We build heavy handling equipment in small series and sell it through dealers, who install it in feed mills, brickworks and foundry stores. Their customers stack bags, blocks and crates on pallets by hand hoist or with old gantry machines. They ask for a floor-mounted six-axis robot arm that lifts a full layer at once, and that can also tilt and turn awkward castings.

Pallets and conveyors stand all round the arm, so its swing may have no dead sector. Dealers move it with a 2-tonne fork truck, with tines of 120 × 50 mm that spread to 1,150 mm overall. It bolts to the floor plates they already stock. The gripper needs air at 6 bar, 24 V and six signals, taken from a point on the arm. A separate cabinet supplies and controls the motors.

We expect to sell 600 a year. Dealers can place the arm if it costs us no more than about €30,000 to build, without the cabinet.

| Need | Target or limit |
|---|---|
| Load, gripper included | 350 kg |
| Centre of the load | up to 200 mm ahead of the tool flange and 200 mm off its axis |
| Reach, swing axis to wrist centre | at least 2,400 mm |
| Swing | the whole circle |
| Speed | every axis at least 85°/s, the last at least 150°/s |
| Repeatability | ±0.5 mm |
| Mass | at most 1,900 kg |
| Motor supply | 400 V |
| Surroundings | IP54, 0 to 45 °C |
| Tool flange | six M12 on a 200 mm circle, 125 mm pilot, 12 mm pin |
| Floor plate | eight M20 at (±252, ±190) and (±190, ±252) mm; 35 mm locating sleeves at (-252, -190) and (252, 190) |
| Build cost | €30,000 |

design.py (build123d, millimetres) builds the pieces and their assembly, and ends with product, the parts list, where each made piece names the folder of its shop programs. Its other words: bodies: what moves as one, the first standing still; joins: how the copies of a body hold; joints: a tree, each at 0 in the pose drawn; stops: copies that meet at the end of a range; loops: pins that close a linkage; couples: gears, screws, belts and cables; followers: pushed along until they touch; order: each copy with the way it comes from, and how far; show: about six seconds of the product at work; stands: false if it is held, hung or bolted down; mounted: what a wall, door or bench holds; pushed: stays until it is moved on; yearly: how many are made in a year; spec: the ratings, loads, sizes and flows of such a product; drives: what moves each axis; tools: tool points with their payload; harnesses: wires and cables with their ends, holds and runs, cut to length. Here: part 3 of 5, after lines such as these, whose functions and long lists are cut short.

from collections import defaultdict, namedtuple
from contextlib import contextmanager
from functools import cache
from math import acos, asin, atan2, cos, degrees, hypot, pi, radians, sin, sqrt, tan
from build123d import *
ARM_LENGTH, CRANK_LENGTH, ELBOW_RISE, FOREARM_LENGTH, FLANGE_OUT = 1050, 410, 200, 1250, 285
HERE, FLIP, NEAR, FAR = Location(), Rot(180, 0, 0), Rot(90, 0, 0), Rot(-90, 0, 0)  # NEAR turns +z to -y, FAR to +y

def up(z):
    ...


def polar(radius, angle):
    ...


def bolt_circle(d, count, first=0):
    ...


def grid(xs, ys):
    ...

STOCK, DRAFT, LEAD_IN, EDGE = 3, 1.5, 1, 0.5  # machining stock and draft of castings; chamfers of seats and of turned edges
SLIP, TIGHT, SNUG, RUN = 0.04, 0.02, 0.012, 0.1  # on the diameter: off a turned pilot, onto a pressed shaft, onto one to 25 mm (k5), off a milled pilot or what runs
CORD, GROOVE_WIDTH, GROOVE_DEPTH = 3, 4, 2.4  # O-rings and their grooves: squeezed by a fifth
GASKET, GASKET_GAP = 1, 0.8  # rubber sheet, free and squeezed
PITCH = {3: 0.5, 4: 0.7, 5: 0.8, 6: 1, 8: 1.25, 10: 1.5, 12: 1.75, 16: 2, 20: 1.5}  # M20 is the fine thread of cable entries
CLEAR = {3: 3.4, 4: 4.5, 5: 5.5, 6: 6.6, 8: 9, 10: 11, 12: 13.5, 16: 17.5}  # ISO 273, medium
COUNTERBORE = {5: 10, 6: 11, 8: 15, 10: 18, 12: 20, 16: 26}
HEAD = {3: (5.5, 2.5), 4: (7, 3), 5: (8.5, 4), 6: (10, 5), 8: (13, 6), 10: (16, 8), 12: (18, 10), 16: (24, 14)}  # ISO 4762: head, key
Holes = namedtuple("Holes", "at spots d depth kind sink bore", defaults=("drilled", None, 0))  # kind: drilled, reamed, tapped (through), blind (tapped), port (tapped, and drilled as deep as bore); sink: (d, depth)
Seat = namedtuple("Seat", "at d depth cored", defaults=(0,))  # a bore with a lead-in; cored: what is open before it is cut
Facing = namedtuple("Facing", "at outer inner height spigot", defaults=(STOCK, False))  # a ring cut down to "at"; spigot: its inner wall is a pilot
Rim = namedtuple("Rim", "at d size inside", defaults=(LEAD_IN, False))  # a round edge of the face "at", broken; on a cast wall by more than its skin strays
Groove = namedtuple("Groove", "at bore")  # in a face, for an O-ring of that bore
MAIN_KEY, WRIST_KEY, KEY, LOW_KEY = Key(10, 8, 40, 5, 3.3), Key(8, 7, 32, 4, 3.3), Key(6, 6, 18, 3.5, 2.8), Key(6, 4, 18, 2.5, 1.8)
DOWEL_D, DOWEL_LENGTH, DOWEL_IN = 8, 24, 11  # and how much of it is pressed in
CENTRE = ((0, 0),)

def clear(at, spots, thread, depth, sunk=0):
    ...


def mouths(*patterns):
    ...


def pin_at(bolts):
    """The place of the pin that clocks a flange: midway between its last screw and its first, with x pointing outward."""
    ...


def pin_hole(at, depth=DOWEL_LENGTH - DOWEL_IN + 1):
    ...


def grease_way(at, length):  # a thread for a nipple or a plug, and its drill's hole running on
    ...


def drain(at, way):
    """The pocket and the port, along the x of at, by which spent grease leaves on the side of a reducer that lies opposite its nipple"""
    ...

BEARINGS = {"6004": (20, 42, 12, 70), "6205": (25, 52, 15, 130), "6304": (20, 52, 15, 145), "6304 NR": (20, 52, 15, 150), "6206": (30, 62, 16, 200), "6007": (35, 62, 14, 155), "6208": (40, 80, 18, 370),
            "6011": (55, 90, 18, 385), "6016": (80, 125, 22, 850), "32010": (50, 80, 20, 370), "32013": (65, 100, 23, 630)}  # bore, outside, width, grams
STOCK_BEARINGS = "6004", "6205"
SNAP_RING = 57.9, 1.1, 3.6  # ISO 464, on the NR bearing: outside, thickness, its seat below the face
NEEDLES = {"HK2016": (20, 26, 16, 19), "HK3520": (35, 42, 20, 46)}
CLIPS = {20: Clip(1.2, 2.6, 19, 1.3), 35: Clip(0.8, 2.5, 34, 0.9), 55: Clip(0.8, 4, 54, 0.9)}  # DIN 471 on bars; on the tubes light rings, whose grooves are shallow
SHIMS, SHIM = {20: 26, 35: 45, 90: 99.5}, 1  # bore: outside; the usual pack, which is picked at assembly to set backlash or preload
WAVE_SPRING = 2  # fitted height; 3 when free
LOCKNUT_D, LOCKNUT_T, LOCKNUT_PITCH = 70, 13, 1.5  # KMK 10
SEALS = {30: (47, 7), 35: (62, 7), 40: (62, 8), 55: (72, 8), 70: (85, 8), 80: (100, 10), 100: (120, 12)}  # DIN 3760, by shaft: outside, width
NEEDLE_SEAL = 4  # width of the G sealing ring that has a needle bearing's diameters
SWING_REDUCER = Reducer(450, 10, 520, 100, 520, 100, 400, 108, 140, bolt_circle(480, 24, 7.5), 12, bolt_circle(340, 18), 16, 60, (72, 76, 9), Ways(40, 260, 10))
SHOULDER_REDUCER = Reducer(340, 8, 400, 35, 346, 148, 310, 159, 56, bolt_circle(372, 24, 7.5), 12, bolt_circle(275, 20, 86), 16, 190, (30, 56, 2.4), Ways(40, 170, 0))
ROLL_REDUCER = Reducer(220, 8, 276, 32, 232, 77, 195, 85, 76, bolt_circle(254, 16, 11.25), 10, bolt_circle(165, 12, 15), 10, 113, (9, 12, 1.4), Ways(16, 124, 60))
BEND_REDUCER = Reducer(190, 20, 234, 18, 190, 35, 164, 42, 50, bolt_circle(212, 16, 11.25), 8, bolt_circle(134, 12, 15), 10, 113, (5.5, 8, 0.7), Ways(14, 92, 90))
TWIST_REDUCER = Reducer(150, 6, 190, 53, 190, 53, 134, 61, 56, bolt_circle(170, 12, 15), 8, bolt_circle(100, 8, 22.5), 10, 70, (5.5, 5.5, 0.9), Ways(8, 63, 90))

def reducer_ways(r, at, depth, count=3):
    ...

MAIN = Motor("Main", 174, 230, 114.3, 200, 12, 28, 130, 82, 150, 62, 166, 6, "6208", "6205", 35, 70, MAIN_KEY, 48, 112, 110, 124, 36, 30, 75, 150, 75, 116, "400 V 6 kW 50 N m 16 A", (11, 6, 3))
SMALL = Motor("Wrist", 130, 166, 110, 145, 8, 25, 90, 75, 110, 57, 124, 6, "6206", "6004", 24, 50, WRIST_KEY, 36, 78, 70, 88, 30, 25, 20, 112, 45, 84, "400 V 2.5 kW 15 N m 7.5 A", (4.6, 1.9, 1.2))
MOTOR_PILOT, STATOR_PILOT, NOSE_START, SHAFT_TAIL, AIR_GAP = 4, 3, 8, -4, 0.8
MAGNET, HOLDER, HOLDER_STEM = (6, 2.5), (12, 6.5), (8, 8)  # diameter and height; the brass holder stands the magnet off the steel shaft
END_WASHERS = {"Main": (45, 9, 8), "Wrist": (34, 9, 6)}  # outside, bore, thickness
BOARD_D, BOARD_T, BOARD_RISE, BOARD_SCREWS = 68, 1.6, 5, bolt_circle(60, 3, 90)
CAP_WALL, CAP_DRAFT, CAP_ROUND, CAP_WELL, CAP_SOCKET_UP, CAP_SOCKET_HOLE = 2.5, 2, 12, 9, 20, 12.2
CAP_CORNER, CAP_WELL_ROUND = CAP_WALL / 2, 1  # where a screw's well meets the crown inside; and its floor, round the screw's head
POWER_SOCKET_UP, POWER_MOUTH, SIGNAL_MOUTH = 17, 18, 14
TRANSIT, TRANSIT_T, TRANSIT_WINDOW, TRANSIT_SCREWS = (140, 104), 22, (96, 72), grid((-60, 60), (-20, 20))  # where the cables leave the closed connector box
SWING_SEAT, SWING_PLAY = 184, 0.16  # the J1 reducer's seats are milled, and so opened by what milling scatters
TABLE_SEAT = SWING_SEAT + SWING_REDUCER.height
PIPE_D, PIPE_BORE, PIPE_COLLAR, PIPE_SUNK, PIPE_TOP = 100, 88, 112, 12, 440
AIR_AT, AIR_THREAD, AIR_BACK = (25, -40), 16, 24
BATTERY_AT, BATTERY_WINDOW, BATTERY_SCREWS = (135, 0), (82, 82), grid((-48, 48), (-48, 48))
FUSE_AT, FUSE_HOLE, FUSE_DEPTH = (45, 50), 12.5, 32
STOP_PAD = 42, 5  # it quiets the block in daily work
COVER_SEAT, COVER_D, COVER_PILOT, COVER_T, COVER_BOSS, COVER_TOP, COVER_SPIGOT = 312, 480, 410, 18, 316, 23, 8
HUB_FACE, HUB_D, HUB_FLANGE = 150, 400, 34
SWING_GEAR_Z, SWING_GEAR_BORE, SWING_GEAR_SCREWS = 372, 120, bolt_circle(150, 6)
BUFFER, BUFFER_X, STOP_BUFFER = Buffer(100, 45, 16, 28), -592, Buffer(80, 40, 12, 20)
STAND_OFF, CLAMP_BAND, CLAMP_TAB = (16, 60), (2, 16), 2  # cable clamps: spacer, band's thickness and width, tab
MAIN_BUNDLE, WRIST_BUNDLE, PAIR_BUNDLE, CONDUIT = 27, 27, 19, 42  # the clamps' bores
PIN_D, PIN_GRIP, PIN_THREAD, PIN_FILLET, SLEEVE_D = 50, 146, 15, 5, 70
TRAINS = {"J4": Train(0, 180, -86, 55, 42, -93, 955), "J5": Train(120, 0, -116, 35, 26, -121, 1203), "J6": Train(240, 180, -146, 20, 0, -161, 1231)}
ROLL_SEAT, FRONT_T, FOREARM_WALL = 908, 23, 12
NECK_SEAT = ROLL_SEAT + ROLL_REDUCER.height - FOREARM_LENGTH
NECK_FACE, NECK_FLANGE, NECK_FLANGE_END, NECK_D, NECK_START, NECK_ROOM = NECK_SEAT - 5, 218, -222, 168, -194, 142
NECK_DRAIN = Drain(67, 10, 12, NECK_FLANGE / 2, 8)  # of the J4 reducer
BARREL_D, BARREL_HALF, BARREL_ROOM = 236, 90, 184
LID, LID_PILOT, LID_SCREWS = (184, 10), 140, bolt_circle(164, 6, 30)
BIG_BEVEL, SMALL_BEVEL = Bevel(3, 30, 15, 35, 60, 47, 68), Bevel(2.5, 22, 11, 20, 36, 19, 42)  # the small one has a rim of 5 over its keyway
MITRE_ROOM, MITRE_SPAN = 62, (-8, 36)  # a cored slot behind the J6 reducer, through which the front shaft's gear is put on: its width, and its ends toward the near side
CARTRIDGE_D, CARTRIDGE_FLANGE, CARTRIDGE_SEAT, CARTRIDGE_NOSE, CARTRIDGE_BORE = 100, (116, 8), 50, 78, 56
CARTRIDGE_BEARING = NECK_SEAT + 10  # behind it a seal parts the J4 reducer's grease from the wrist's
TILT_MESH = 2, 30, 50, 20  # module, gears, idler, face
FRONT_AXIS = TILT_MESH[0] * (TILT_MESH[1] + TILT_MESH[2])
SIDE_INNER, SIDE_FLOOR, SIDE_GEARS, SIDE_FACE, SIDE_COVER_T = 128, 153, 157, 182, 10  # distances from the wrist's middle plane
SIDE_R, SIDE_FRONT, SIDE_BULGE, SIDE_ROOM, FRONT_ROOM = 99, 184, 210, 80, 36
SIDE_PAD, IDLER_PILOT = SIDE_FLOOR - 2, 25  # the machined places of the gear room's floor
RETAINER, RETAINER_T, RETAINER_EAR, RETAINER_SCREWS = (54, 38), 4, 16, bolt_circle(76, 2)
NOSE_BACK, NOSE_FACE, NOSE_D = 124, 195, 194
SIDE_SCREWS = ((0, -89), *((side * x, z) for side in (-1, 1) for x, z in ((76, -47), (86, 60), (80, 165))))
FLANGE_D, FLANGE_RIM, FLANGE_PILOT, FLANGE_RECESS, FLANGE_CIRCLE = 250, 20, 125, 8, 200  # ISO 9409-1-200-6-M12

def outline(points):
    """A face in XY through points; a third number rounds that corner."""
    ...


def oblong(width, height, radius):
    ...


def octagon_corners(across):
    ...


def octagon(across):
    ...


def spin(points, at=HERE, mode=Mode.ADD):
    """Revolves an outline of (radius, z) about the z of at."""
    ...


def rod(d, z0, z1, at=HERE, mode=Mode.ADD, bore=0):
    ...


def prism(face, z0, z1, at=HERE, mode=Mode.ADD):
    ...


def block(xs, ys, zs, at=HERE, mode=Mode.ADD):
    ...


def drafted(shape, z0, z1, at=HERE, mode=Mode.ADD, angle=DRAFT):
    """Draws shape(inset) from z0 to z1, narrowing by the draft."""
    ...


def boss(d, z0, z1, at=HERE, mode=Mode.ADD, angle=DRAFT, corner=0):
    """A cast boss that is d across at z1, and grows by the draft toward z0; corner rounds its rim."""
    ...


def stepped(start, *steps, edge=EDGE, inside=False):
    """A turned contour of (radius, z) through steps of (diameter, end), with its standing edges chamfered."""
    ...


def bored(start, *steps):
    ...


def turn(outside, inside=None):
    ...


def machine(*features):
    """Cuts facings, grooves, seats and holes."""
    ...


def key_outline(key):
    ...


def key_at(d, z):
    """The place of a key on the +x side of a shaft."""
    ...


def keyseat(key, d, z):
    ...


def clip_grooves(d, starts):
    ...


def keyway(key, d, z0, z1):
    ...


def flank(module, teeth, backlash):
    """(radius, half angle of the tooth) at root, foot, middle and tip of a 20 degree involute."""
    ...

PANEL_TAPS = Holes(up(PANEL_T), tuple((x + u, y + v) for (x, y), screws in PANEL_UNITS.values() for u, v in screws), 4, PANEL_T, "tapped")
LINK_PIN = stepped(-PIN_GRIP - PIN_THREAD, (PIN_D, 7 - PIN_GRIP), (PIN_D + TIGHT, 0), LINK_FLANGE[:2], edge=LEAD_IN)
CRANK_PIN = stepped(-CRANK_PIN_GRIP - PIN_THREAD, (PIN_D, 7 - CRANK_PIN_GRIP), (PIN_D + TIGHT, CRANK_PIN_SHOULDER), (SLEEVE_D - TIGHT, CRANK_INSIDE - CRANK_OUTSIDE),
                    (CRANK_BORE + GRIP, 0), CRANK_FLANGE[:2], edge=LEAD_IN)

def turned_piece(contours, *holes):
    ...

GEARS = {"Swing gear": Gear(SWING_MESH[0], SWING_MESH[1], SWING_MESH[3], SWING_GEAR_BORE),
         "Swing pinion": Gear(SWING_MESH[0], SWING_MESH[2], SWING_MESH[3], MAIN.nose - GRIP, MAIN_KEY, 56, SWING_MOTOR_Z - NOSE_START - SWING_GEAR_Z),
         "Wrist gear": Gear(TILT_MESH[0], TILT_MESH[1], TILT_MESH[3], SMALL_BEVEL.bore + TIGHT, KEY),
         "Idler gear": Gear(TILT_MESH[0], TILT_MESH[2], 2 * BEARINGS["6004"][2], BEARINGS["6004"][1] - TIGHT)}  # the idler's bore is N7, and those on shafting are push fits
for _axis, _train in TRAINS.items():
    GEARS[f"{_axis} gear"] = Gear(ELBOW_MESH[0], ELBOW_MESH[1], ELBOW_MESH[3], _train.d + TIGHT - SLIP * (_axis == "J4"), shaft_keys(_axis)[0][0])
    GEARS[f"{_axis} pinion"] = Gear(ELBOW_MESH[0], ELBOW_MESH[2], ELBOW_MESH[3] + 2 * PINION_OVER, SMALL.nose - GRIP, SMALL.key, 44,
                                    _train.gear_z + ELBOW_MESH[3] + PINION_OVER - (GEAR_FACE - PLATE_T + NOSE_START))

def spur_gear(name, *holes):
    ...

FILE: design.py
@cache
def make_j6_gear():
    return spur_gear("J6 gear")


@cache
def make_j4_pinion():
    return spur_gear("J4 pinion")


@cache
def make_j5_pinion():
    return spur_gear("J5 pinion")


@cache
def make_j6_pinion():
    return spur_gear("J6 pinion")


@cache
def make_wrist_gear():
    return spur_gear("Wrist gear")


@cache
def make_idler_gear():
    return spur_gear("Idler gear")


# ================================================================ wrist
NECK_AT, BEND_AT, LID_AT = up(NECK_FACE) * FLIP, NEAR * up(BARREL_HALF), FAR * up(BARREL_HALF)
BODY_REAR = (Facing(NECK_AT, NECK_FLANGE + 6, CARTRIDGE_D - 10), Seat(NECK_AT, ROLL_REDUCER.carrier, NECK_SEAT - NECK_FACE, CARTRIDGE_D - 2 * STOCK),
             Seat(up(NECK_SEAT) * FLIP, CARTRIDGE_FLANGE[0] + 2, CARTRIDGE_FLANGE[1], CARTRIDGE_D - 2 * STOCK),
             Seat(up(NECK_SEAT + CARTRIDGE_FLANGE[1]) * FLIP, CARTRIDGE_D, CARTRIDGE_SEAT - CARTRIDGE_FLANGE[1], CARTRIDGE_D - 2 * STOCK),
             Holes(up(NECK_SEAT) * FLIP, ROLL_REDUCER.carrier_bolts, 10, 23, "blind"), pin_hole(up(NECK_SEAT) * pin_at(ROLL_REDUCER.carrier_bolts) * FLIP, DOWEL_IN + 1))
BODY_SUMP, BODY_DRAIN = drain(up(NECK_SEAT) * Rot(0, 0, ROLL_REDUCER.ways.first) * FLIP, NECK_DRAIN)
BODY_NEAR = (Facing(BEND_AT, BARREL_D + 6, BARREL_ROOM - 4), Seat(BEND_AT, BEND_REDUCER.pilot, BEND_REDUCER.pilot_length + 1, BARREL_ROOM), Holes(BEND_AT, BEND_REDUCER.case_bolts, 8, 19, "blind"),
             pin_hole(BEND_AT * pin_at(BEND_REDUCER.case_bolts)))
BODY_RIM = Rim(BEND_AT, BARREL_D)
BODY_FAR = (Facing(LID_AT, BARREL_D - 20, LID_PILOT - 10), Seat(LID_AT, LID_PILOT, 22, LID_PILOT - 2 * STOCK), Holes(LID_AT, LID_SCREWS, 6, 13, "blind"), Groove(LID_AT, LID_PILOT + 6))


@cache
def body_outside():
    barrel, half = BARREL_D / 2, BARREL_HALF + STOCK
    with BuildPart() as part:
        spin([(0, -half), (barrel, -half), (barrel, half - 22, 25), (LID[0] / 2 + 4, half), (0, half)], FAR)
        spin([(0, NECK_FACE - STOCK), (NECK_FLANGE / 2, NECK_FACE - STOCK), (NECK_FLANGE / 2, NECK_FLANGE_END, 8), (NECK_D / 2, NECK_START, 30), (NECK_D / 2, -130, 100), (NECK_D / 2 - 8, -50), (0, -50)])
    return part.part


@cache
def body_room():
    seat = CARTRIDGE_D / 2 - STOCK
    with BuildPart() as part:
        spin([(0, -BARREL_HALF - 40), (BARREL_ROOM / 2, -BARREL_HALF - 40), (BARREL_ROOM / 2, -62), (BARREL_ROOM / 2 + 13, -52, 8), (BARREL_ROOM / 2 + 13, BARREL_HALF - 22, 25),
              (LID_PILOT / 2 - STOCK, BARREL_HALF - 22), (LID_PILOT / 2 - STOCK, BARREL_HALF + 40), (0, BARREL_HALF + 40)], FAR)
        spin([(0, NECK_FACE - 40), (seat, NECK_FACE - 40), (seat, NECK_SEAT + 38), (NECK_ROOM / 2, NECK_SEAT + 44, 10), (NECK_ROOM / 2, -135, 60), (NECK_ROOM / 2 - 20, -85), (0, -85)])
    return part.part


@cache
def make_wrist_body():
    with BuildPart() as part:
        add(body_outside())
        add(body_room(), mode=Mode.SUBTRACT)
        machine(*BODY_REAR, *BODY_NEAR, *BODY_FAR, BODY_SUMP, BODY_DRAIN)
        machine(BODY_RIM)
    return part.part


LID_TURNED = (stepped(-6, (LID_PILOT - 2 * RUN, 0), LID, edge=LEAD_IN),)
LID_HOLES, LID_GREASE = clear(up(LID[1]), LID_SCREWS, 6, LID[1], 5), Holes(up(LID[1]), CENTRE, 6, LID[1] + 6, "tapped")
CARTRIDGE_END = -BIG_BEVEL.back - 2
CARTRIDGE = (stepped(NECK_SEAT, (CARTRIDGE_FLANGE[0], NECK_SEAT + CARTRIDGE_FLANGE[1]), (CARTRIDGE_D + 2 * TIGHT, NECK_SEAT + 38), (CARTRIDGE_NOSE, CARTRIDGE_END)),
             bored(NECK_SEAT, (BEARINGS["6007"][1], CARTRIDGE_BEARING + BEARINGS["6007"][2]), (CARTRIDGE_BORE, CARTRIDGE_END - BEARINGS["6007"][2]), (BEARINGS["6007"][1], CARTRIDGE_END)))


@cache
def make_wrist_lid():
    return turned_piece(LID_TURNED, LID_HOLES, LID_GREASE)


@cache
def make_bevel_cartridge():
    return turned_piece(CARTRIDGE)


NOSE_AT, IDLER_AT, FRONT_AT = up(NOSE_FACE), up(FRONT_AXIS / 2) * NEAR, up(FRONT_AXIS) * NEAR
BEND_CARRIER_FACE = BARREL_HALF + BEND_REDUCER.height
TILT_INNER = (Seat(FAR * up(-SIDE_INNER), BEND_REDUCER.carrier, BEND_CARRIER_FACE - SIDE_INNER), pin_hole(NEAR * up(BEND_CARRIER_FACE) * pin_at(BEND_REDUCER.carrier_bolts) * FLIP, DOWEL_IN + 1))
PADS = NEAR * up(SIDE_PAD), FRONT_AT * up(SIDE_PAD)
TILT_PADS = tuple(Facing(at * Pos(*spot), d, 0, SIDE_FLOOR - SIDE_PAD) for at in PADS for spot, d in (((0, 0), RETAINER[0] + 8), *((spot, RETAINER_EAR + 10) for spot in RETAINER_SCREWS)))
TILT_RETAINER_TAPS = tuple(Holes(at, RETAINER_SCREWS, 5, 9, "blind") for at in PADS)
TILT_BORES = (Seat(PADS[0], BEARINGS["6004"][1], BEARINGS["6004"][2]), Seat(PADS[1], BEARINGS["6304"][1], SIDE_PAD - MITRE_SPAN[1] + 2))
TILT_SHAFT_HOLE, TILT_RING_SEAT = Seat(PADS[0] * up(-TILT_BORES[0].depth), 34, 9), Facing(PADS[1] * up(-SNAP_RING[2]), round(SNAP_RING[0]) + 1, 0, SNAP_RING[2])
TILT_HOLES = clear(NEAR * up(SIDE_FLOOR), BEND_REDUCER.carrier_bolts, 10, SIDE_FLOOR - SIDE_INNER, 11)
TILT_WAYS = reducer_ways(BEND_REDUCER, NEAR * up(SIDE_FLOOR), SIDE_FLOOR - SIDE_INNER)  # grease goes from the lid through the J5 reducer to the spur gears
TILT_IDLER = Facing(IDLER_AT * up(SIDE_PAD), IDLER_PILOT, 0, SIDE_FLOOR - SIDE_PAD), Holes(IDLER_AT * up(SIDE_PAD), CENTRE, 8, 11, "blind")
TILT_COVER_TAPS = Holes(NEAR * up(SIDE_FACE), SIDE_SCREWS, 6, 13, "blind")
NOSE_FLOOR = NOSE_AT * up(-TWIST_REDUCER.pilot_length - 1)
TILT_FRONT = (Facing(NOSE_AT, NOSE_D + 6, 0), Seat(NOSE_AT, TWIST_REDUCER.pilot, TWIST_REDUCER.pilot_length + 1), Holes(NOSE_FLOOR, ((0, 34),), 25, 9, "pocket"), Seat(NOSE_FLOOR, MITRE_ROOM + 4, 18),
              Holes(NOSE_AT, TWIST_REDUCER.case_bolts, 8, 14, "blind"), pin_hole(NOSE_AT * pin_at(TWIST_REDUCER.case_bolts)))
TILT_RIM = Rim(NOSE_AT, NOSE_D)
TILT_GREASE = grease_way(NOSE_FLOOR * up(-5) * FAR * up(NOSE_D / 2), 52)  # through the small pocket to the last mitre pair, and on through the J6 reducer


def side_outline(inset):
    """The tilting housing from the side: round about J5, with a bulged front."""
    r = SIDE_R - inset
    with BuildSketch() as sketch:
        with BuildLine():
            ThreePointArc((-r, 0), (0, -r), (r, 0))
            Line((r, 0), (r, SIDE_FRONT - inset))
            ThreePointArc((r, SIDE_FRONT - inset), (0, SIDE_BULGE - inset), (-r, SIDE_FRONT - inset))
            Line((-r, SIDE_FRONT - inset), (-r, 0))
        make_face()
        fillet(sketch.vertices().group_by(Axis.Y)[-1], 24 - inset)
    return sketch.face()


@cache
def tilt_outside():
    def bridge(inset):
        r = NOSE_D / 2 - 3 - inset
        return outline([(inset - 20, NOSE_BACK + inset - 2, 10), (20 - inset, NOSE_BACK + inset - 2, 10), (r, NOSE_FACE - 22 + inset, 5), (r, SIDE_FRONT + 2 - inset, 5),
                        (24, NOSE_FACE - 1 - inset, 60), (-24, NOSE_FACE - 1 - inset, 60), (-r, SIDE_FRONT + 2 - inset, 5), (-r, NOSE_FACE - 22 + inset, 5)])

    with BuildPart() as part:
        drafted(side_outline, SIDE_FACE + STOCK, SIDE_INNER, NEAR)
        fillet(part.edges().group_by(Axis.Y)[-1], 5)
        drafted(bridge, SIDE_INNER + 8, 0, NEAR, angle=1)
        spin([(0, NOSE_BACK), (20, NOSE_BACK, 10), (NOSE_D / 2, NOSE_FACE - 18, 6), (NOSE_D / 2, NOSE_FACE + STOCK), (0, NOSE_FACE + STOCK)])
    return part.part


def gear_room_outline():
    with BuildSketch() as sketch:
        for spot, radius in (((0, 0), SIDE_ROOM), ((0, FRONT_AXIS / 2), SIDE_ROOM - 20), ((0, FRONT_AXIS), FRONT_ROOM), *(((x, FRONT_AXIS), RETAINER_EAR + 2) for x, _ in RETAINER_SCREWS)):
            with Locations(spot):
                Circle(radius)
    return sketch.face()


@cache
def tilt_room():
    with BuildPart() as part:
        prism(gear_room_outline(), SIDE_FLOOR, SIDE_FACE + 40, NEAR)
        rod(MITRE_ROOM, *MITRE_SPAN, FRONT_AT)
        block((-MITRE_ROOM / 2, MITRE_ROOM / 2), (0, NOSE_FACE - FRONT_AXIS + 50), MITRE_SPAN, FRONT_AT)
    return part.part


@cache
def make_tilt_housing():
    with BuildPart() as part:
        add(tilt_outside())
        add(tilt_room(), mode=Mode.SUBTRACT)
        prism(side_outline(-2), SIDE_FACE, SIDE_FACE + STOCK + 1, NEAR, Mode.SUBTRACT)
        machine(*TILT_PADS)
        machine(*TILT_INNER, *TILT_BORES, TILT_SHAFT_HOLE, TILT_RING_SEAT, TILT_HOLES, TILT_WAYS, *TILT_IDLER, *TILT_RETAINER_TAPS, TILT_COVER_TAPS, *TILT_FRONT, TILT_GREASE)
        machine(TILT_RIM)
    return part.part


SIDE_COVER_HOLES = clear(up(SIDE_COVER_T), SIDE_SCREWS, 6, SIDE_COVER_T, 5)
SIDE_COVER_OUTLET = Holes(up(SIDE_COVER_T), ((FRONT_ROOM + 6, FRONT_AXIS),), 8, SIDE_COVER_T, "tapped")  # at the far end of the gear room
SIDE_COVER_ROUND = 4


@cache
def make_gear_cover():
    with BuildPart() as part:
        prism(side_outline(0), 0, SIDE_COVER_T)
        fillet(part.edges().group_by(Axis.Z)[-1], SIDE_COVER_ROUND)
        machine(SIDE_COVER_HOLES, SIDE_COVER_OUTLET)
    return part.part


def gasket(face, window, spots, thread):
    with BuildPart() as part:
        prism(face, 0, GASKET)
        prism(window, 0, GASKET, mode=Mode.SUBTRACT)
        machine(clear(up(GASKET), spots, thread, GASKET))
    return part.part


@cache
def make_gear_cover_gasket():
    return gasket(side_outline(0), gear_room_outline(), SIDE_SCREWS, 6)


def retainer_blank():
    with BuildSketch() as sketch:
        Circle(RETAINER[0] / 2)
        SlotCenterToCenter(2 * RETAINER_SCREWS[0][0], RETAINER_EAR)
        fillet([v for v in sketch.vertices() if abs(v.X) < RETAINER[0] / 2 and abs(v.Y) > 1], 2)
        Circle(RETAINER[1] / 2, mode=Mode.SUBTRACT)
        with Locations(*RETAINER_SCREWS):
            Circle(CLEAR[5] / 2, mode=Mode.SUBTRACT)
    return sketch.face()


@cache
def make_bearing_retainer():  # holds a wrist shaft's bearing against the thrust of its bevel gear
    with BuildPart() as part:
        prism(retainer_blank(), 0, RETAINER_T)
    return part.part


# One shaft serves on the J5 axis and at the housing's front: a bevel gear at one end, a spur gear at the other.
WRIST_SHAFT = (stepped(SMALL_BEVEL.front, (SMALL_BEVEL.bore, SIDE_GEARS + TILT_MESH[3] + 3.5)),)
WRIST_SHAFT_KEYS = [(KEY, SMALL_BEVEL.bore, z) for z in (SMALL_BEVEL.front + 11, SIDE_GEARS + TILT_MESH[3] / 2)]
IDLER_TOP = SIDE_GEARS - 2 + 2 * BEARINGS["6004"][2]
IDLER_SCREW = IDLER_TOP - 11.5

IDLER_PIN = (stepped(SIDE_PAD, (IDLER_PILOT - SLIP, SIDE_GEARS - 2), (BEARINGS["6004"][0] + SNUG, IDLER_TOP)), bored(SIDE_PAD, (8.5, IDLER_SCREW), (14, IDLER_TOP)))
WRIST_SHIM_SEAT = SIDE_PAD - BEARINGS["6304"][2] - SHIM
WRIST_CLIPS = SMALL_BEVEL.back, WRIST_SHIM_SEAT - CLIPS[SMALL_BEVEL.bore].width, SIDE_GEARS + TILT_MESH[3]


@cache
def make_wrist_shaft():
    with BuildPart() as part:
        turn(*WRIST_SHAFT)
        for key in WRIST_SHAFT_KEYS:
            keyseat(*key)
        clip_grooves(SMALL_BEVEL.bore, WRIST_CLIPS)
    return part.part


@cache
def make_idler_pin():
    return turned_piece(IDLER_PIN)


FLANGE_SEAT = NOSE_FACE + TWIST_REDUCER.height - FLANGE_OUT
FLANGE_BACK = FLANGE_SEAT - 5
FLANGE_TURNED = ([(TWIST_REDUCER.body / 2 - 2, FLANGE_BACK), (FLANGE_D / 2 - EDGE, -FLANGE_RIM), (FLANGE_D / 2, LEAD_IN - FLANGE_RIM), (FLANGE_D / 2, -2), (FLANGE_D / 2 - 2, 0)],
                 bored(FLANGE_BACK, (TWIST_REDUCER.carrier, FLANGE_SEAT), (0, -FLANGE_RECESS), (FLANGE_PILOT, 0)))
FLANGE_HOLES = clear(up(-FLANGE_RECESS), TWIST_REDUCER.carrier_bolts, 10, -FLANGE_RECESS - FLANGE_SEAT, 10.5)  # the heads lie under the recess's floor
FLANGE_OUTLET = Holes(up(-FLANGE_RECESS), CENTRE, 6, -FLANGE_RECESS - FLANGE_SEAT, "tapped", (COUNTERBORE[6], 6.5))  # for the J6 reducer's grease
FLANGE_PIN = pin_hole(up(FLANGE_SEAT) * pin_at(TWIST_REDUCER.carrier_bolts) * FLIP, DOWEL_IN + 1)
FLANGE_TOOL_HOLES = Holes(HERE, bolt_circle(FLANGE_CIRCLE, 6, 30), 12, -FLANGE_BACK, "tapped"), Holes(HERE, ((FLANGE_CIRCLE / 2, 0),), 12, 14, "reamed")
FLANGE_MOUTHS = mouths(FLANGE_HOLES, FLANGE_OUTLET, *FLANGE_TOOL_HOLES)


@cache
def make_tool_flange():
    return turned_piece(FLANGE_TURNED, FLANGE_HOLES, FLANGE_OUTLET, FLANGE_PIN, *FLANGE_TOOL_HOLES, *FLANGE_MOUTHS)


# ================================================================ servo motors
def flange_outline(m):
    with BuildSketch() as sketch:
        Rectangle(m.square, m.square)
        Circle(m.corners / 2, mode=Mode.INTERSECT)
    return sketch.face()


def tie_spots(m):
    return bolt_circle(m.tie_circle, 4, 22.5)


def brake_spots(m):
    return bolt_circle(m.brake - 12, 3, 90)


def shield_cuts(m):
    """From behind: the stator's pilot, the bearing's seat, the seal's bore, tie screws and mounting screws."""
    bore, outside, width, _ = BEARINGS[m.front_bearing]
    floor = m.shield - STATOR_PILOT - 1
    return (Seat(up(m.shield), m.room, STATOR_PILOT + 1), Seat(up(floor), outside, width), Seat(up(floor - width), SEALS[bore][0], floor - width + MOTOR_PILOT),
            Holes(up(m.shield), tie_spots(m), m.tie, 13, "blind"), clear(up(m.shield), bolt_circle(m.circle, 4, 45), m.thread, m.shield))


def shield_groove(m):
    return Groove(FLIP, round(m.pilot) + 6)


def motor_shield(m):
    with BuildPart() as part:
        prism(flange_outline(m), 0, m.shield)
        turn(stepped(-MOTOR_PILOT, (m.pilot - RUN, 2), edge=LEAD_IN))
        machine(*shield_cuts(m), shield_groove(m))
    return part.part


def power_socket_at(m):
    return up(POWER_SOCKET_UP) * NEAR * up(m.square / 2)


def housing_cuts(m):
    """From the front: brake room, bearing seat, brake screws. From behind: tie, cap and board screws. From the side: the power socket."""
    _, outside, width, _ = BEARINGS[m.rear_bearing]
    floor, rear, deep = up(m.room_depth) * FLIP, up(m.housing), width + WAVE_SPRING
    return ((Seat(FLIP, m.room, m.room_depth), Seat(floor, outside, deep), Seat(floor * up(-deep), outside - 8, m.housing - m.room_depth - deep), Holes(floor, brake_spots(m), 5, 11, "blind")),
            (clear(rear, tie_spots(m), m.tie, m.housing, m.stator + m.housing + 10 - tie_length(m)), Holes(rear, bolt_circle(m.cap_circle, 4, 45), 4, 9, "blind"), Holes(rear, BOARD_SCREWS, 3, 7, "blind")),
            Holes(power_socket_at(m), CENTRE, 20, (m.square - m.room) / 2 + 2, "tapped"))


def tie_length(m):
    return (m.stator + m.housing) // 20 * 20


def motor_housing(m):
    front, rear, side = housing_cuts(m)
    with BuildPart() as part:
        prism(octagon(m.square), 0, m.housing)
        machine(*front, *rear, side)
    return part.part


def motor_length(m):
    return m.shield + m.stator + m.housing


def brake_floor(m):
    return m.shield + m.stator + m.room_depth


def motor_shaft_sizes(m):
    """Contour, keys and end holes of a rotor shaft."""
    front, rear, end = BEARINGS[m.front_bearing][0], BEARINGS[m.rear_bearing][0], motor_length(m) + SHAFT_TAIL
    contour = stepped(-m.nose_end, (m.nose - TIGHT, -NOSE_START), (front + SNUG, m.shield - STATOR_PILOT - 1), (m.collar + 2 * TIGHT, brake_floor(m) - m.brake_height),
                      (m.brake_bore - TIGHT, brake_floor(m)), (rear + SNUG, end))
    keys = (m.key, m.nose, -(m.nose_end + NOSE_START) / 2), (KEY, m.brake_bore, brake_floor(m) - m.brake_height + 14)
    return contour, keys, (Holes(up(-m.nose_end) * FLIP, CENTRE, 8, 24, "blind"), Holes(up(end), CENTRE, HOLDER_STEM[0], HOLDER_STEM[1] + 1, "pocket"))


def motor_shaft(m):
    contour, keys, holes = motor_shaft_sizes(m)
    with BuildPart() as part:
        turn(contour)
        for key in keys:
            keyseat(*key)
        machine(*holes)
    return part.part


HOLDER_TURNED = (stepped(-HOLDER_STEM[1], (HOLDER_STEM[0] - SLIP, 0), HOLDER),)
HOLDER_POCKET = Holes(up(HOLDER[1]), CENTRE, MAGNET[0] + RUN, MAGNET[1], "pocket")


@cache
def make_magnet_holder():
    return turned_piece(HOLDER_TURNED, HOLDER_POCKET)


def signal_socket_at(m):
    return Pos(0, CAP_SOCKET_UP * tan(radians(CAP_DRAFT)) - m.cap / 2, CAP_SOCKET_UP) * Rot(90 - CAP_DRAFT, 0, 0)


def cap_plan(m, wall=0, inset=0):
    return outline([(*p, m.cap / 3 - wall) for p in octagon_corners(m.cap - 2 * (wall + inset))])


def cap_gasket(m):
    return gasket(cap_plan(m), Face(Wire.make_circle(BOARD_D / 2 + 2)), bolt_circle(m.cap_circle, 4, 45), 4)


@cache
def cap_skin(m, wall):
    """The cap's outside, or with wall its inside; four screw wells reach down from the crown."""
    with BuildPart() as part:
        drafted(lambda inset: cap_plan(m, wall, inset), 0, m.cap_height - wall, angle=CAP_DRAFT)
        fillet(part.edges().group_by(Axis.Z)[-1], CAP_ROUND - wall)
        wells = bolt_circle(m.cap_circle, 4, 45)
        for spot in wells:
            boss(CAP_WELL + 2 * wall, m.cap_height, CAP_WALL - wall, Pos(*spot) * Rot(0, 0, degrees(atan2(*spot[::-1])) + 180), Mode.SUBTRACT, angle=0.7)
        rims = [e for f in part.faces().filter_by(GeomType.CONE) if f.bounding_box().size.X < 2 * CAP_WELL for e in f.edges() if e.geom_type != GeomType.LINE]
        fillet([e for e in rims if e.center().Z > m.cap_height / 2], CAP_CORNER + CAP_WALL - wall)
        if not wall:
            fillet(part.edges().filter_by(GeomType.CIRCLE).filter_by_position(Axis.Z, CAP_WALL - RUN, CAP_WALL + RUN), CAP_WELL_ROUND)
            machine(clear(up(CAP_WALL), wells, 4, CAP_WALL))
    return part.part


def encoder_cap(m):
    with BuildPart() as part:
        add(cap_skin(m, 0))
        add(cap_skin(m, CAP_WALL), mode=Mode.SUBTRACT)
        rod(CAP_SOCKET_HOLE, -CAP_WALL - 1, 1, signal_socket_at(m), Mode.SUBTRACT)
    return part.part


@cache
def make_main_motor_shield():
    return motor_shield(MAIN)


@cache
def make_main_motor_housing():
    return motor_housing(MAIN)


@cache
def make_main_motor_shaft():
    return motor_shaft(MAIN)


@cache
def make_main_encoder_cap():
    return encoder_cap(MAIN)


@cache
def make_wrist_motor_shield():
    return motor_shield(SMALL)


@cache
def make_wrist_motor_housing():
    return motor_housing(SMALL)


@cache
def make_wrist_motor_shaft():
    return motor_shaft(SMALL)


@cache
def make_wrist_encoder_cap():
    return encoder_cap(SMALL)


@cache
def make_main_cap_gasket():
    return cap_gasket(MAIN)


@cache
def make_wrist_cap_gasket():
    return cap_gasket(SMALL)


@cache
def make_encoder_board():
    with BuildPart() as part:
        rod(BOARD_D, 0, BOARD_T)
        machine(Holes(up(BOARD_T), BOARD_SCREWS, 3.2, BOARD_T))
    return part.part


def hexagon(across):
    return outline(bolt_circle(across / cos(pi / 6), 6))


@cache
def make_screw(thread, length):
    head, key = HEAD[thread]
    with BuildPart() as part:
        spin([(0, -length), (thread / 2, -length), (thread / 2, 0), (head / 2, 0), (head / 2, 0.9 * thread), (0.44 * head, thread), (0, thread)])
        prism(hexagon(key), 0.45 * thread, thread, mode=Mode.SUBTRACT)
    return part.part


@cache
def make_ring(d, bore, height):
    with BuildPart() as part:
        rod(d, 0, height, bore=bore)
    return part.part


@cache
def make_bearing_ring(number, inner):
    """The inner ring carries the rolling row: a ridge for balls, and for tapered rollers a cone that is wider at z = width."""
    bore, outside, width, _ = BEARINGS[number]
    shares = ((0.45, 0), (0.62, 1)) if number.startswith("3") else ((0.4, 0), (0.4, 0.25), (0.7, 0.4), (0.7, 0.6), (0.4, 0.75), (0.4, 1))
    if number in STOCK_BEARINGS:
        shares = (0.32, 0), (0.32, 0.4), (0.36, 0.45), (0.36, 0.55), (0.32, 0.6), (0.32, 1)
    race, seat = [((bore + r * (outside - bore)) / 2 + (0 if inner else RUN), z * width) for r, z in shares], (bore if inner else outside) / 2
    with BuildPart() as part:
        spin([(seat, 0), *race, (seat, width)])
        if number.endswith("NR") and not inner:
            rod(SNAP_RING[0], width - SNAP_RING[2], width - SNAP_RING[2] + SNAP_RING[1], bore=outside - 2)
    return part.part


def make_needle_bearing(number):
    bore, outside, width, _ = NEEDLES[number]
    return make_ring(outside + 2 * TIGHT, bore + RUN, width)


@cache
def make_lip_seal(shaft, eased=0):
    """Its lip closes on a shaft that is eased by so much."""
    r, (outside, width) = (shaft - eased) / 2, SEALS[shaft]
    with BuildPart() as part:
        spin([(r + 1, 0), (outside / 2, 0), (outside / 2, width), (outside / 2 - 2, width), (outside / 2 - 2, 2), (r + 3, 2), (r + 3, width - 1), (r, width - 1), (r, width - 2)])
    return part.part


@cache
def make_needle_seal(number):
    r, rim, width = NEEDLES[number][0] / 2, NEEDLES[number][1] / 2, NEEDLE_SEAL
    with BuildPart() as part:
        spin([(r + 0.6, 0), (rim, 0), (rim, width), (rim - 1, width), (rim - 1, 1), (r + 1.2, 1), (r + 0.8, width - 0.5), (r, width - 0.5), (r, width - 1.5)])
    return part.part


@cache
def make_o_ring(bore):
    with BuildPart() as part:
        Torus((bore + CORD) / 2, CORD / 2)
    return part.part


def make_shim(bore, thickness):
    return make_ring(SHIMS[bore], bore + 2 * RUN, thickness)


def make_wave_spring(m):
    outside = BEARINGS[m.rear_bearing][1]
    return make_ring(outside - 1, outside - 10, WAVE_SPRING)


@cache
def make_circlip(d):
    r, band = CLIPS[d].groove / 2, CLIPS[d].band
    with BuildPart() as part:
        with BuildSketch():
            Circle(r + band)
            if d == SMALL_BEVEL.bore:
                with Locations(*grid((r + band - 0.8,), (-3, 3))):
                    Circle(2)
                    Circle(1, mode=Mode.SUBTRACT)
            Circle(r, mode=Mode.SUBTRACT)
            with Locations((r, 0)):
                Rectangle(r, 1.6, mode=Mode.SUBTRACT)
        extrude(amount=CLIPS[d].thickness)
    return part.part


@cache
def make_diamond_pin():
    """Its upper half is relieved along x, so that it locates along y only."""
    with BuildPart() as part:
        turn(stepped(0, (DOWEL_D + SNUG, DOWEL_IN), (DOWEL_D - SNUG, DOWEL_LENGTH)))
        for way in (0, 180):
            prism(outline([(0.5, 5), (3, 0), (0.5, -5), (5, -5), (5, 5)]), DOWEL_IN, DOWEL_LENGTH, Rot(0, 0, way), Mode.SUBTRACT)
    return part.part


@cache
def make_fuse_holder():
    with BuildPart() as part:
        turn(stepped(-FUSE_DEPTH, (10, -14), (12, 0), (16, 3), (13, 10)))
    return part.part


@cache
def make_key(key):
    with BuildPart() as part:
        prism(key_outline(key), -key.sunk, key.height - key.sunk)
    return part.part


def main_bearings(r, radius):
    """The two rows on which a reducer's case and carrier turn in each other."""
    rise = min(8, (r.body - r.carrier) / 5)
    return [p for z in (0.12 * r.body_length, 0.8 * r.body_length) for p in ((radius, z - rise), (radius + rise / 2, z - rise), (radius + rise / 2, z + rise), (radius, z + rise))]


def input_row(r, z, play=0):
    """The steps of the bearing that keeps an input gear in its carrier; z is the case's seat."""
    return (r.bore - RUN + play, z + 20 - play), (r.bore + 12 + play, z + 30 + play)


def case_holes(r):
    if r is SWING_REDUCER:
        return Holes(FLIP, r.case_bolts, r.case_thread, 32, "tapped")
    return clear(up(r.flange_length), r.case_bolts, r.case_thread, r.flange_length, 10 * (r is TWIST_REDUCER))


def carrier_holes(r):
    if r in (SWING_REDUCER, ROLL_REDUCER):
        return clear(up(2 - r.pilot_length) * FLIP, r.carrier_bolts, r.carrier_thread, r.height + r.pilot_length - 2, r.carrier_thread + 1)
    return Holes(up(r.height), r.carrier_bolts, r.carrier_thread, 2 * r.carrier_thread, "tapped")


def o_rings(r):
    """Bore and height of the rings round the case's pilot and in the carrier's face: outside its screws where their heads lie in the grease."""
    dry = r in (SHOULDER_REDUCER, TWIST_REDUCER)
    return (r.pilot - 5, -r.pilot_length / 2), (round(2 * hypot(*r.carrier_bolts[0]) - r.carrier_thread - 16) if dry else r.carrier - 13, r.height - GROOVE_DEPTH + CORD / 2)


@cache
def make_reducer_case(r):
    pilot, z = (r.pilot - SLIP) / 2, o_rings(r)[0][1]
    mouth, inside = r.bore / 2 + RUN, 2 - RUN - r.pilot_length  # the end plate, round the input gear
    body = [(r.body / 2, r.flange_length), (r.body / 2, r.body_length)] if r.body < r.flange else []
    with BuildPart() as part:
        turn([(pilot - EDGE, -r.pilot_length), (pilot, EDGE - r.pilot_length), (pilot, 0), (r.flange / 2, 0), (r.flange / 2, r.flange_length - 1), (r.flange / 2 - 1, r.flange_length), *body],
             [(mouth, -r.pilot_length), (mouth, inside), (r.carrier / 2 + RUN, inside), *main_bearings(r, r.carrier / 2 + RUN), (r.carrier / 2 + RUN, r.body_length)])
        rod(r.pilot + 1, z - GROOVE_WIDTH / 2, z + GROOVE_WIDTH / 2, mode=Mode.SUBTRACT, bore=o_rings(r)[0][0])
        machine(case_holes(r), Holes(pin_at(r.case_bolts) * FLIP, CENTRE, DOWEL_D, r.flange_length if r is SHOULDER_REDUCER else DOWEL_IN), reducer_ways(r, up(inside), 2, 8))
        if carrier_holes(r).sink:
            machine(Holes(up(inside), r.carrier_bolts, carrier_holes(r).sink[0], 2))
    return part.part


@cache
def make_reducer_carrier(r):
    radius, start, ring = (r.carrier - SLIP) / 2, 2 - r.pilot_length, o_rings(r)[1][0] + CORD
    steps = (*input_row(r, 0, RUN), *(((r.bore, r.height - 16), (PIPE_D + 4, r.height)) if r is SWING_REDUCER else ((r.bore, r.height),)))
    with BuildPart() as part:
        turn([(radius, start), *main_bearings(r, radius), (radius, r.height - EDGE), (radius - EDGE, r.height)], bored(start, *steps))
        rod(ring + GROOVE_WIDTH, r.height - GROOVE_DEPTH, r.height, mode=Mode.SUBTRACT, bore=ring - GROOVE_WIDTH)
        machine(carrier_holes(r), Holes(up(r.height) * pin_at(r.carrier_bolts), CENTRE, DOWEL_D, DOWEL_LENGTH - DOWEL_IN + 1), reducer_ways(r, up(r.height), r.height - start))
    return part.part


SWING_INPUT_TAPS = Holes(up(SWING_GEAR_Z), SWING_GEAR_SCREWS, 8, 17, "tapped")
DRAW_BOLT_SEAT = -MAIN.nose_end - 15


@cache
def make_swing_input():
    with BuildPart() as part:
        turn(stepped(SWING_SEAT + 16 + RUN, *input_row(SWING_REDUCER, TABLE_SEAT - 50), (SWING_REDUCER.bore - RUN, SWING_GEAR_Z - 17), (168, SWING_GEAR_Z), (SWING_GEAR_BORE - SLIP, SWING_GEAR_Z + 12)),
             bored(SWING_SEAT + 16 + RUN, (PIPE_D + 6, SWING_GEAR_Z + 12)))
        machine(SWING_INPUT_TAPS)
    return part.part


@cache
def make_shoulder_input():
    """The reducer's input gear, which goes on the motor's shaft."""
    end = HUB_FACE - SHOULDER_REDUCER.pilot_length - COVER_SEAT - COVER_TOP
    with BuildPart() as part:
        turn(stepped(end, (SHOULDER_REDUCER.bore - RUN, -NOSE_START)), bored(end, (24, DRAW_BOLT_SEAT), (CLEAR[8], -MAIN.nose_end - 1), (MAIN.nose, -NOSE_START)))
        keyway(MAIN_KEY, MAIN.nose, -MAIN.nose_end, -NOSE_START)
    return part.part


@cache
def make_roll_input():
    train = TRAINS["J4"]
    with BuildPart() as part:
        turn(stepped(-6, *input_row(ROLL_REDUCER, 0), (ROLL_REDUCER.bore - RUN, 80)), bored(-6, (train.d + SLIP, train.end - ROLL_SEAT + 1), (train.bore, 80)))
        keyway(LOW_KEY, train.d, -6, train.end - ROLL_SEAT)
    return part.part


@cache
def make_bend_input():
    """Along the J5 axis, from the wrist's centre."""
    with BuildPart() as part:
        turn(stepped(BIG_BEVEL.front, (BIG_BEVEL.bore, BIG_BEVEL.back), *input_row(BEND_REDUCER, BARREL_HALF), (BEND_REDUCER.bore - RUN, SIDE_INNER)),
             bored(BIG_BEVEL.front, (NEEDLES["HK2016"][1], SIDE_INNER)))
        keyseat(LOW_KEY, BIG_BEVEL.bore, BIG_BEVEL.front + 11)
    return part.part


@cache
def make_twist_input():
    """Along the J6 axis, from the apex of its bevel gear."""
    with BuildPart() as part:
        turn(stepped(SMALL_BEVEL.front, (SMALL_BEVEL.bore, SMALL_BEVEL.back), *input_row(TWIST_REDUCER, NOSE_FACE - FRONT_AXIS),
                     (TWIST_REDUCER.bore - RUN, NOSE_FACE - FRONT_AXIS + TWIST_REDUCER.height - 4)))
        keyseat(*WRIST_SHAFT_KEYS[0])
    return part.part


@cache
def make_bevel_gear(b):
    """A hardened stock mitre gear, its apex at the origin."""
    cone, virtual = b.module * b.teeth / sqrt(2), b.teeth * sqrt(2)
    small = 1 - b.face / cone
    spot = lambda height, share=1: (share * (cone + height) / sqrt(2), share * (cone - height) / sqrt(2))
    side = flank(b.module, virtual, 0.08 * b.module)
    gap = [polar(r, 180 / virtual - a) for r, a in (*side[:3], (side[3][0] + 0.3 * b.module, 0.45 * side[3][1]))]
    with BuildPart() as part:
        heel, toe = spot(-2.2 * b.module), spot(-1.8 * b.module, small)
        recess = toe[0] - 2 if b is SMALL_BEVEL else SMALL_BEVEL.hub / 2 + 5
        bore = (b.bore + TIGHT) / 2  # it slips on, and is bonded
        spin([(bore, b.front), (recess, b.front), toe, spot(b.module, small), spot(b.module), heel, (b.hub / 2, heel[1]), (b.hub / 2, b.back), (bore, b.back)])
        ends = []
        for share in (small - 0.05, 1.05):
            left, right = ([Vector(spot(u - cone, share)[0], way * share * v, spot(u - cone, share)[1]) for u, v in gap] for way in (1, -1))
            ends.append(Wire([Edge.make_line(*left[:2]), Edge.make_three_point_arc(*left[1:]), Edge.make_line(left[3], right[3]), Edge.make_three_point_arc(*right[:0:-1]),
                              Edge.make_line(right[1], right[0]), Edge.make_line(right[0], left[0])]))
        with PolarLocations(0, b.teeth):
            add(Solid.make_loft(ends, ruled=True), mode=Mode.SUBTRACT)
        keyway(KEY if b is SMALL_BEVEL else LOW_KEY, b.bore, 0, b.back)
    return part.part


@cache
def make_stator(m):
    """Laminations with their potted winding; the pack's outside is the motor's body."""
    with BuildPart() as part:
        prism(octagon(m.square), 0, m.stator)
        turn(stepped(-STATOR_PILOT, (m.room - SLIP, m.stator + STATOR_PILOT)))
        rod(m.rotor + 2 * AIR_GAP, -STATOR_PILOT, m.stator + STATOR_PILOT, mode=Mode.SUBTRACT)
        machine(clear(up(m.stator), tie_spots(m), m.tie, m.stator))
    return part.part


def brake_holes(m):
    return clear(FLIP, brake_spots(m), 5, m.brake_height, m.brake_height - 26)


@cache
def make_brake_body(m):
    with BuildPart() as part:
        rod(m.brake, 0, m.brake_height, bore=m.brake_bore + 22)
        rod(m.brake - 26, 6, 13, mode=Mode.SUBTRACT)
        machine(brake_holes(m))
    return part.part


@cache
def make_brake_disc(m):
    with BuildPart() as part:
        turn(stepped(0, (m.brake_bore + 16, 6.2), (m.brake - 28, 12.8), (m.brake_bore + 16, 25)), bored(0, (m.brake_bore, 25)))
        keyway(KEY, m.brake_bore, 0, 25)
    return part.part


Connector = namedtuple("Connector", "name entry back flange thread mouth barrel elbow reach")
POWER, SIGNAL = Connector("Power", 20, 14, 28, 23, POWER_MOUTH, 28, 26, 52), Connector("Signal", 12, 10, 17, 12, SIGNAL_MOUTH, 17, 20, 36)
TOOL = SIGNAL._replace(name="Tool", back=18)


@cache
def make_socket(c):
    with BuildPart() as part:
        turn(stepped(-c.back, (c.entry, 0), (c.flange, 4), (c.thread, c.mouth)))
    return part.part


@cache
def make_plug(c):
    """An angled plug: z = 0 at its socket's mouth, the cable leaves along +x."""
    with BuildPart() as part:
        turn(stepped(-8, (c.barrel + 1, 8), (c.barrel - 2, c.elbow + c.barrel / 2), edge=1), bored(-8, (c.thread, 0), (0, c.elbow + c.barrel / 2)))
        spin([(0, 0), *stepped(0, (c.barrel - 4, c.reach - 12), (c.barrel - 1, c.reach), edge=1), (0, c.reach)], up(c.elbow) * Rot(0, 90, 0))
    return part.part


@cache
def make_inlet(inlet):
    width, length = inlet.window
    with BuildPart() as part:
        prism(oblong(43, length + 29, 4), 0, 4)
        prism(oblong(width - 2, length - 2, 3), -18, 0)
        prism(oblong(43, length + 7, 5), 4, 28)
        prism(oblong(35, length - 1, 3), 14, 28, mode=Mode.SUBTRACT)
        machine(clear(up(4), inlet.screws, 4, 4))
    return part.part


@cache
def make_cable_transit():
    with BuildPart() as part:
        prism(oblong(*TRANSIT, 8), 0, TRANSIT_T)
        machine(Holes(up(TRANSIT_T), CENTRE, MAIN_BUNDLE, TRANSIT_T), clear(up(TRANSIT_T), TRANSIT_SCREWS, 6, TRANSIT_T))
    return part.part


@cache
def make_air_bulkhead():
    with BuildPart() as part:
        turn(stepped(-AIR_BACK, (13, -16), (AIR_THREAD, 0), (14, 16)))
        prism(hexagon(AIR_THREAD + 3), 0, 6)
        rod(6, -AIR_BACK, 16, mode=Mode.SUBTRACT)
    return part.part


CELL, CELL_SPOTS, BATTERY_DEPTH = (34.2, 61.5), grid((-19, 19), (-19, 19)), 62  # IEC LR20
BATTERY_LID_TAPS = Holes(up(4), CENTRE, 4, 10, "tapped")


@cache
def make_battery_case():
    with BuildPart() as part:
        prism(oblong(108, 108, 5), 0, 4)
        prism(oblong(BATTERY_WINDOW[0] - 2, BATTERY_WINDOW[1] - 2, 4), -BATTERY_DEPTH, 0)
        machine(clear(up(4), BATTERY_SCREWS, 4, 4), Holes(up(4), CELL_SPOTS, CELL[0] + 0.4, CELL[1]), BATTERY_LID_TAPS)
    return part.part


@cache
def make_battery_lid():
    with BuildPart() as part:
        prism(oblong(*BATTERY_WINDOW, 6), 0, 4)
        machine(clear(up(4), CENTRE, 4, 4))
    return part.part


@cache
def make_locknut():
    r = LOCKNUT_D / 2
    with BuildPart() as part:
        turn(stepped(0, (2 * r, LOCKNUT_T), edge=1), bored(0, (PIN_D, LOCKNUT_T)))
        for k in range(4):
            block((r - 2.5, 2 * r), (-3, 3), (0, LOCKNUT_T), Rot(0, 0, 90 * k), Mode.SUBTRACT)
        lock = Rot(0, 0, 45) * key_at(2 * r, LOCKNUT_T / 2)  # a set screw presses a threaded insert onto the pin
        rod(6, -1, 1, lock, Mode.SUBTRACT)
        prism(hexagon(3), -4, 0, lock, Mode.SUBTRACT)
    return part.part


@cache
def make_panel_nut(d):
    with BuildPart() as part:
        prism(hexagon(d + 3), 0, 3)
        rod(d, 0, 3, mode=Mode.SUBTRACT)
    return part.part


@cache
def make_grease_nipple():
    with BuildPart() as part:
        prism(hexagon(7), 0, 3)
        spin([(0, -5.5), (3, -5.5), (3, 3), (2.2, 6), (3.2, 8), (2, 10.5), (0, 10.5)])
    return part.part


@cache
def make_buffer(b):
    with BuildPart() as part:
        spin([(0, -b.stud), (b.thread / 2, -b.stud), (b.thread / 2, 0), (b.d / 2, 0), (b.d / 2, b.height, 0.16 * b.d), (0, b.height)])
    return part.part


def clamp_centre(bore):
    """From a clamp's screw to the middle of its loop; the cable runs along y."""
    return bore / 2 + 14, 0, bore / 2 + CLAMP_BAND[0]


@cache
def make_cable_clamp(bore):
    (thickness, width), loop = CLAMP_BAND, Pos(clamp_centre(bore)) * FAR
    with BuildPart() as part:
        block((-9, clamp_centre(bore)[0] + 3), (-width / 2, width / 2), (0, CLAMP_TAB))
        rod(bore + 2 * thickness - RUN, -width / 2, width / 2, loop)
        rod(bore, -width, width, loop, Mode.SUBTRACT)
        machine(clear(up(CLAMP_TAB), CENTRE, 8, CLAMP_TAB))
    return part.part

# ================================================================ the parts list
YELLOW, BLACK, DARK = "#d9ac0b paint", "#18181a paint", "blackened steel"
IRON, DUCTILE, LIGHT = "cast iron", "ductile iron", "aluminium 6061-T6"
C45, ALLOY, GEAR_STEEL, PLATE, S355 = "steel C45", "alloy steel 42CrMo4", "case-hardening steel 16MnCr5", "mild steel S235", "structural steel S355"
MADE = {"Base": (IRON, "#2e3031 paint"), "Connector panel": (PLATE, BLACK), "Cable pipe": (C45, DARK), "Swing table": (DUCTILE, YELLOW), "Turret": (DUCTILE, YELLOW), "Shoulder cover": (IRON, YELLOW),
        "Fork pocket": (PLATE, BLACK), "Pocket plate": (PLATE, BLACK), "Pocket web": (PLATE, BLACK), "Swing dog": (PLATE, YELLOW),
        "Lower arm": (DUCTILE, YELLOW), "Crank": (DUCTILE, YELLOW), "Rear link": (DUCTILE, YELLOW), "Link pin": (ALLOY, YELLOW), "Elbow pin": (ALLOY, "steel"),
        "Link sleeve": (C45, "steel"), "Crank spacer": (C45, "steel"), "Elbow spacer": (C45, "steel"), "Elbow cap": (C45, "#45434d paint"), "Crank pin": (ALLOY, DARK),
        "Elbow housing": (DUCTILE, YELLOW), "Motor plate": (LIGHT, YELLOW), "Forearm": (DUCTILE, YELLOW),
        **{f"{axis} shaft": ("hardened shaft steel", "steel") for axis in TRAINS}, **{name: (GEAR_STEEL, "steel") for name in GEARS},
        "Wrist body": (DUCTILE, YELLOW), "Wrist lid": (LIGHT, YELLOW), "Bevel cartridge": (C45, "steel"), "Tilt housing": (DUCTILE, YELLOW), "Gear cover": (LIGHT, YELLOW),
        "Wrist shaft": ("hardened shaft steel", "steel"), "Steady bush": ("sintered bronze", "bronze"), "Idler pin": (ALLOY, "steel"), "Tool flange": (C45, DARK), "Encoder board": ("FR4", "green"),
        **{f"{m.name} motor {piece}": kind for m in (MAIN, SMALL) for piece, kind in (("shield", (LIGHT, BLACK)), ("housing", (LIGHT, BLACK)), ("shaft", (ALLOY, "steel")))},
        "Main encoder cap": ("PBT-GF30 V0", "#a81826 plastic"), "Wrist encoder cap": ("PBT-GF30 V0", "#2a2024 plastic"), "Magnet holder": ("brass C360", "brass"),
        "Cone spacer": (C45, "steel"), "Shoulder journal": (C45, "steel"), "Swing stop": (ALLOY, DARK), "Stop keeper": (S355, BLACK), "Panel gasket": ("foam", "black rubber"), "Zero mark": ("stainless steel 304", "steel"),
        "Pipe liner": ("acetal (POM)", "black plastic"), "Loom bracket": (PLATE, BLACK), "Service bracket": (PLATE, BLACK),
        "Bearing retainer": (PLATE, "steel"), **{f"{place} gasket": ("rubber NBR", "black rubber") for place in ("Gear cover", "Main cap", "Wrist cap")},
        "Crush tube": (S355, DARK), "Fillet ring": (C45, "steel"), "Elbow end plate": (C45, "steel")}
PIECES = {name: {"folder": name.lower().replace(" ", "_"), "material": material, "finish": finish} for name, (material, finish) in MADE.items()}


def point(at, *xyz):
    return [round(v, 4) for v in (at * Pos(*xyz)).position]


def heading(at, *xyz):
    return [round(v, 7) for v in (at * Pos(*(xyz or (0, 0, 1)))).position - at.position]


def thread(male, d, pitch, z0, z1, at=HERE):
    return {"male": male, "d": d, "pitch": pitch, "from": point(at, 0, 0, z0), "to": point(at, 0, 0, z1)}


def threads(holes):
    return [thread(False, holes.d, PITCH[holes.d], 0, -holes.depth, holes.at * Pos(*spot)) for spot in holes.spots] if holes.kind == "tapped" else []


def buy(name, what, grams, finish="steel", material="steel", tapped=()):
    PIECES[name] = {"bought": what, "finish": finish, "material": material, "grams": round(grams, 1), **({"threads": tapped} if tapped else {})}


REDUCERS = {"J1": SWING_REDUCER, "Shoulder": SHOULDER_REDUCER, "J4": ROLL_REDUCER, "J5": BEND_REDUCER, "J6": TWIST_REDUCER}
for _name, _r in REDUCERS.items():
    _what = f"two-stage cycloidal reducer with main bearings, {_r.flange} mm, {_r.ratio}:1"
    _finish = YELLOW if _name in ("Shoulder", "J5") else BLACK
    buy(f"{_name} reducer case", _what, 1000 * _r.kg[0], _finish, tapped=threads(case_holes(_r)))
    buy(f"{_name} reducer carrier", _what, 1000 * _r.kg[1], _finish, tapped=threads(carrier_holes(_r)))
    buy(f"{_name} reducer input", _what, 1000 * _r.kg[2], tapped=threads(SWING_INPUT_TAPS) * (_r is SWING_REDUCER))
for _m in (MAIN, SMALL):
    for _part, _kg, _finish in zip(("stator", "rotor"), _m.kg, (BLACK, "steel")):
        buy(f"{_m.name} {_part}", f"frameless AC servo motor with winding thermistor, {_m.rating}", 1000 * _kg, _finish)
    buy(f"{_m.name} wave spring", f"bearing preload wave spring for {_m.rear_bearing}, 3 high when free", 3, DARK, "spring steel")
    buy(f"{_m.name} end washer", "hardened shaft end washer {} x {} x {}".format(*END_WASHERS[_m.name]), 0.006 * END_WASHERS[_m.name][0] ** 2 * END_WASHERS[_m.name][2], DARK)
    for _part, _share in (("body", 0.85), ("disc", 0.15)):
        buy(f"{_m.name} brake {_part}", f"spring-applied brake 90 V, {_m.brake_torque} N m", 1000 * _share * _m.kg[2], "zinc steel")
for _name, _b, _grams in (("Large", BIG_BEVEL, 480), ("Small", SMALL_BEVEL, 190)):
    buy(f"{_name} bevel gear", f"hardened mitre gear, module {_b.module}, {_b.teeth} teeth, keyed bore {_b.bore}", _grams)
buy("Encoder magnet", "diametral encoder magnet 6 x 2.5", 0.5, "nickel")
buy("Thrust bearing", "needle thrust bearing AXK 2035 with two AS washers, 20 x 35 x 4", 16)
buy("Board spacer", "nylon spacer 6 x 3.2 x 5", 0.1, "white plastic", "PA6")
buy("Power socket", "M23 power socket, 8 poles (3 + PE + 4), 630 V 28 A", 55, "nickel", "brass", [thread(True, 20, 1.5, 0, -POWER.back), thread(True, 23, 1, 4, POWER_MOUTH)])
buy("Power plug", "M23 angled screened power plug, 8 poles (3 + PE + 4), 630 V 28 A", 110, "#6d706c paint", "zinc", [thread(False, 23, 1, -8, 0)])
buy("Signal socket", "M12 panel socket, 5 poles", 14, "nickel", "brass", [thread(True, 12, 1, 0, -SIGNAL.back), thread(True, 12, 1, 4, SIGNAL_MOUTH)])
buy("Signal plug", "M12 angled screened plug, 5 poles", 30, "black plastic", "zinc", [thread(False, 12, 1, -8, 0)])
buy("Earth lock washer", "serrated lock washer DIN 6798 A, M6", 0.4, "zinc steel")
buy("Fuse holder", "panel fuse holder M12x1, with a 5 x 20 fuse of 1 A", 9, "black plastic", "PA6", [thread(True, 12, 1, 0, -14)])
buy("Diamond pin", "diamond locating pin 8 m6 x 24", 8)
buy("Hole plug", "ribbed push-in plug for a 6.6 hole, 8 long", 0.3, "#d9ac0b plastic", "LDPE")
buy("Socket nut", "panel nut M12x1", 2, "nickel", "brass", [thread(False, 12, 1, 0, 3)])
buy("Tool socket", "M12 panel socket, 8 poles, with moulded cable", 20, "nickel", "brass", [thread(True, 12, 1, 0, -TOOL.back)])
buy("Air bulkhead", "push-in bulkhead union for 8 mm hose, M16x1", 35, "nickel", "brass", [thread(True, AIR_THREAD, 1, 0, -16)])
buy("Bulkhead nut", "panel nut M16x1", 3, "nickel", "brass", [thread(False, AIR_THREAD, 1, 0, 3)])
buy("Cable transit", "split cable entry frame with flange seal and gripping grommets, multi-hole for single cores, IP65", 260, "black plastic", "PA6-GF30")
buy(f"Locknut M{PIN_D}", f"bearing locknut KMK {PIN_D // 5} with locking screw, M{PIN_D}x{LOCKNUT_PITCH}", 182, DARK, tapped=[thread(False, PIN_D, LOCKNUT_PITCH, 0, LOCKNUT_T)])
buy("Power inlet", "heavy-duty bulkhead socket, size 24 B, earthed frame with modules: 3 x 4 poles 830 V 40 A, 20 poles 500 V 16 A, 17 poles 160 V 10 A", 380, "grey paint", "aluminium")

buy("Signal inlet", "heavy-duty bulkhead socket, size 16 B, 40 poles", 220, "grey paint", "aluminium")
buy("Battery case", "panel battery case for four D cells, 6 V", 140, "black plastic", "ABS", threads(BATTERY_LID_TAPS))
buy("Battery lid", "lid with contact springs for the battery case", 35, "black plastic", "ABS")
buy("Backup cell", "alkaline cell LR20 (D), 1.5 V", 140, "gold paint")
buy("Grease nipple", "grease nipple DIN 71412 A, M6", 3, "zinc steel", tapped=[thread(True, 6, 1, 0, -5.5)])
for _name, _b, _grams in (("Arm", BUFFER, 620), ("Stop", STOP_BUFFER, 340)):
    buy(f"{_name} buffer", f"urethane buffer {_b.d} x {_b.height} with M{_b.thread} stud", _grams, "#b8901c plastic", "rubber", [thread(True, _b.thread, PITCH[_b.thread], 0, -_b.stud)])
buy("Stop pad", "round urethane bumper pad {} x {}, 95 Shore A".format(*STOP_PAD), 8, "#b8901c plastic", "rubber")
for _name, _contour in (("Link pin", LINK_PIN), ("Crank pin", CRANK_PIN)):
    PIECES[_name]["threads"] = [thread(True, PIN_D, LOCKNUT_PITCH, _contour[0][1], _contour[0][1] + PIN_THREAD + 1)]

# ================================================================ putting it together, in the fitter's order
PLACES, BODIES, JOINS, ORDER, STEPS = defaultdict(list), defaultdict(list), [], [], []
STEPS.append(ORDER)
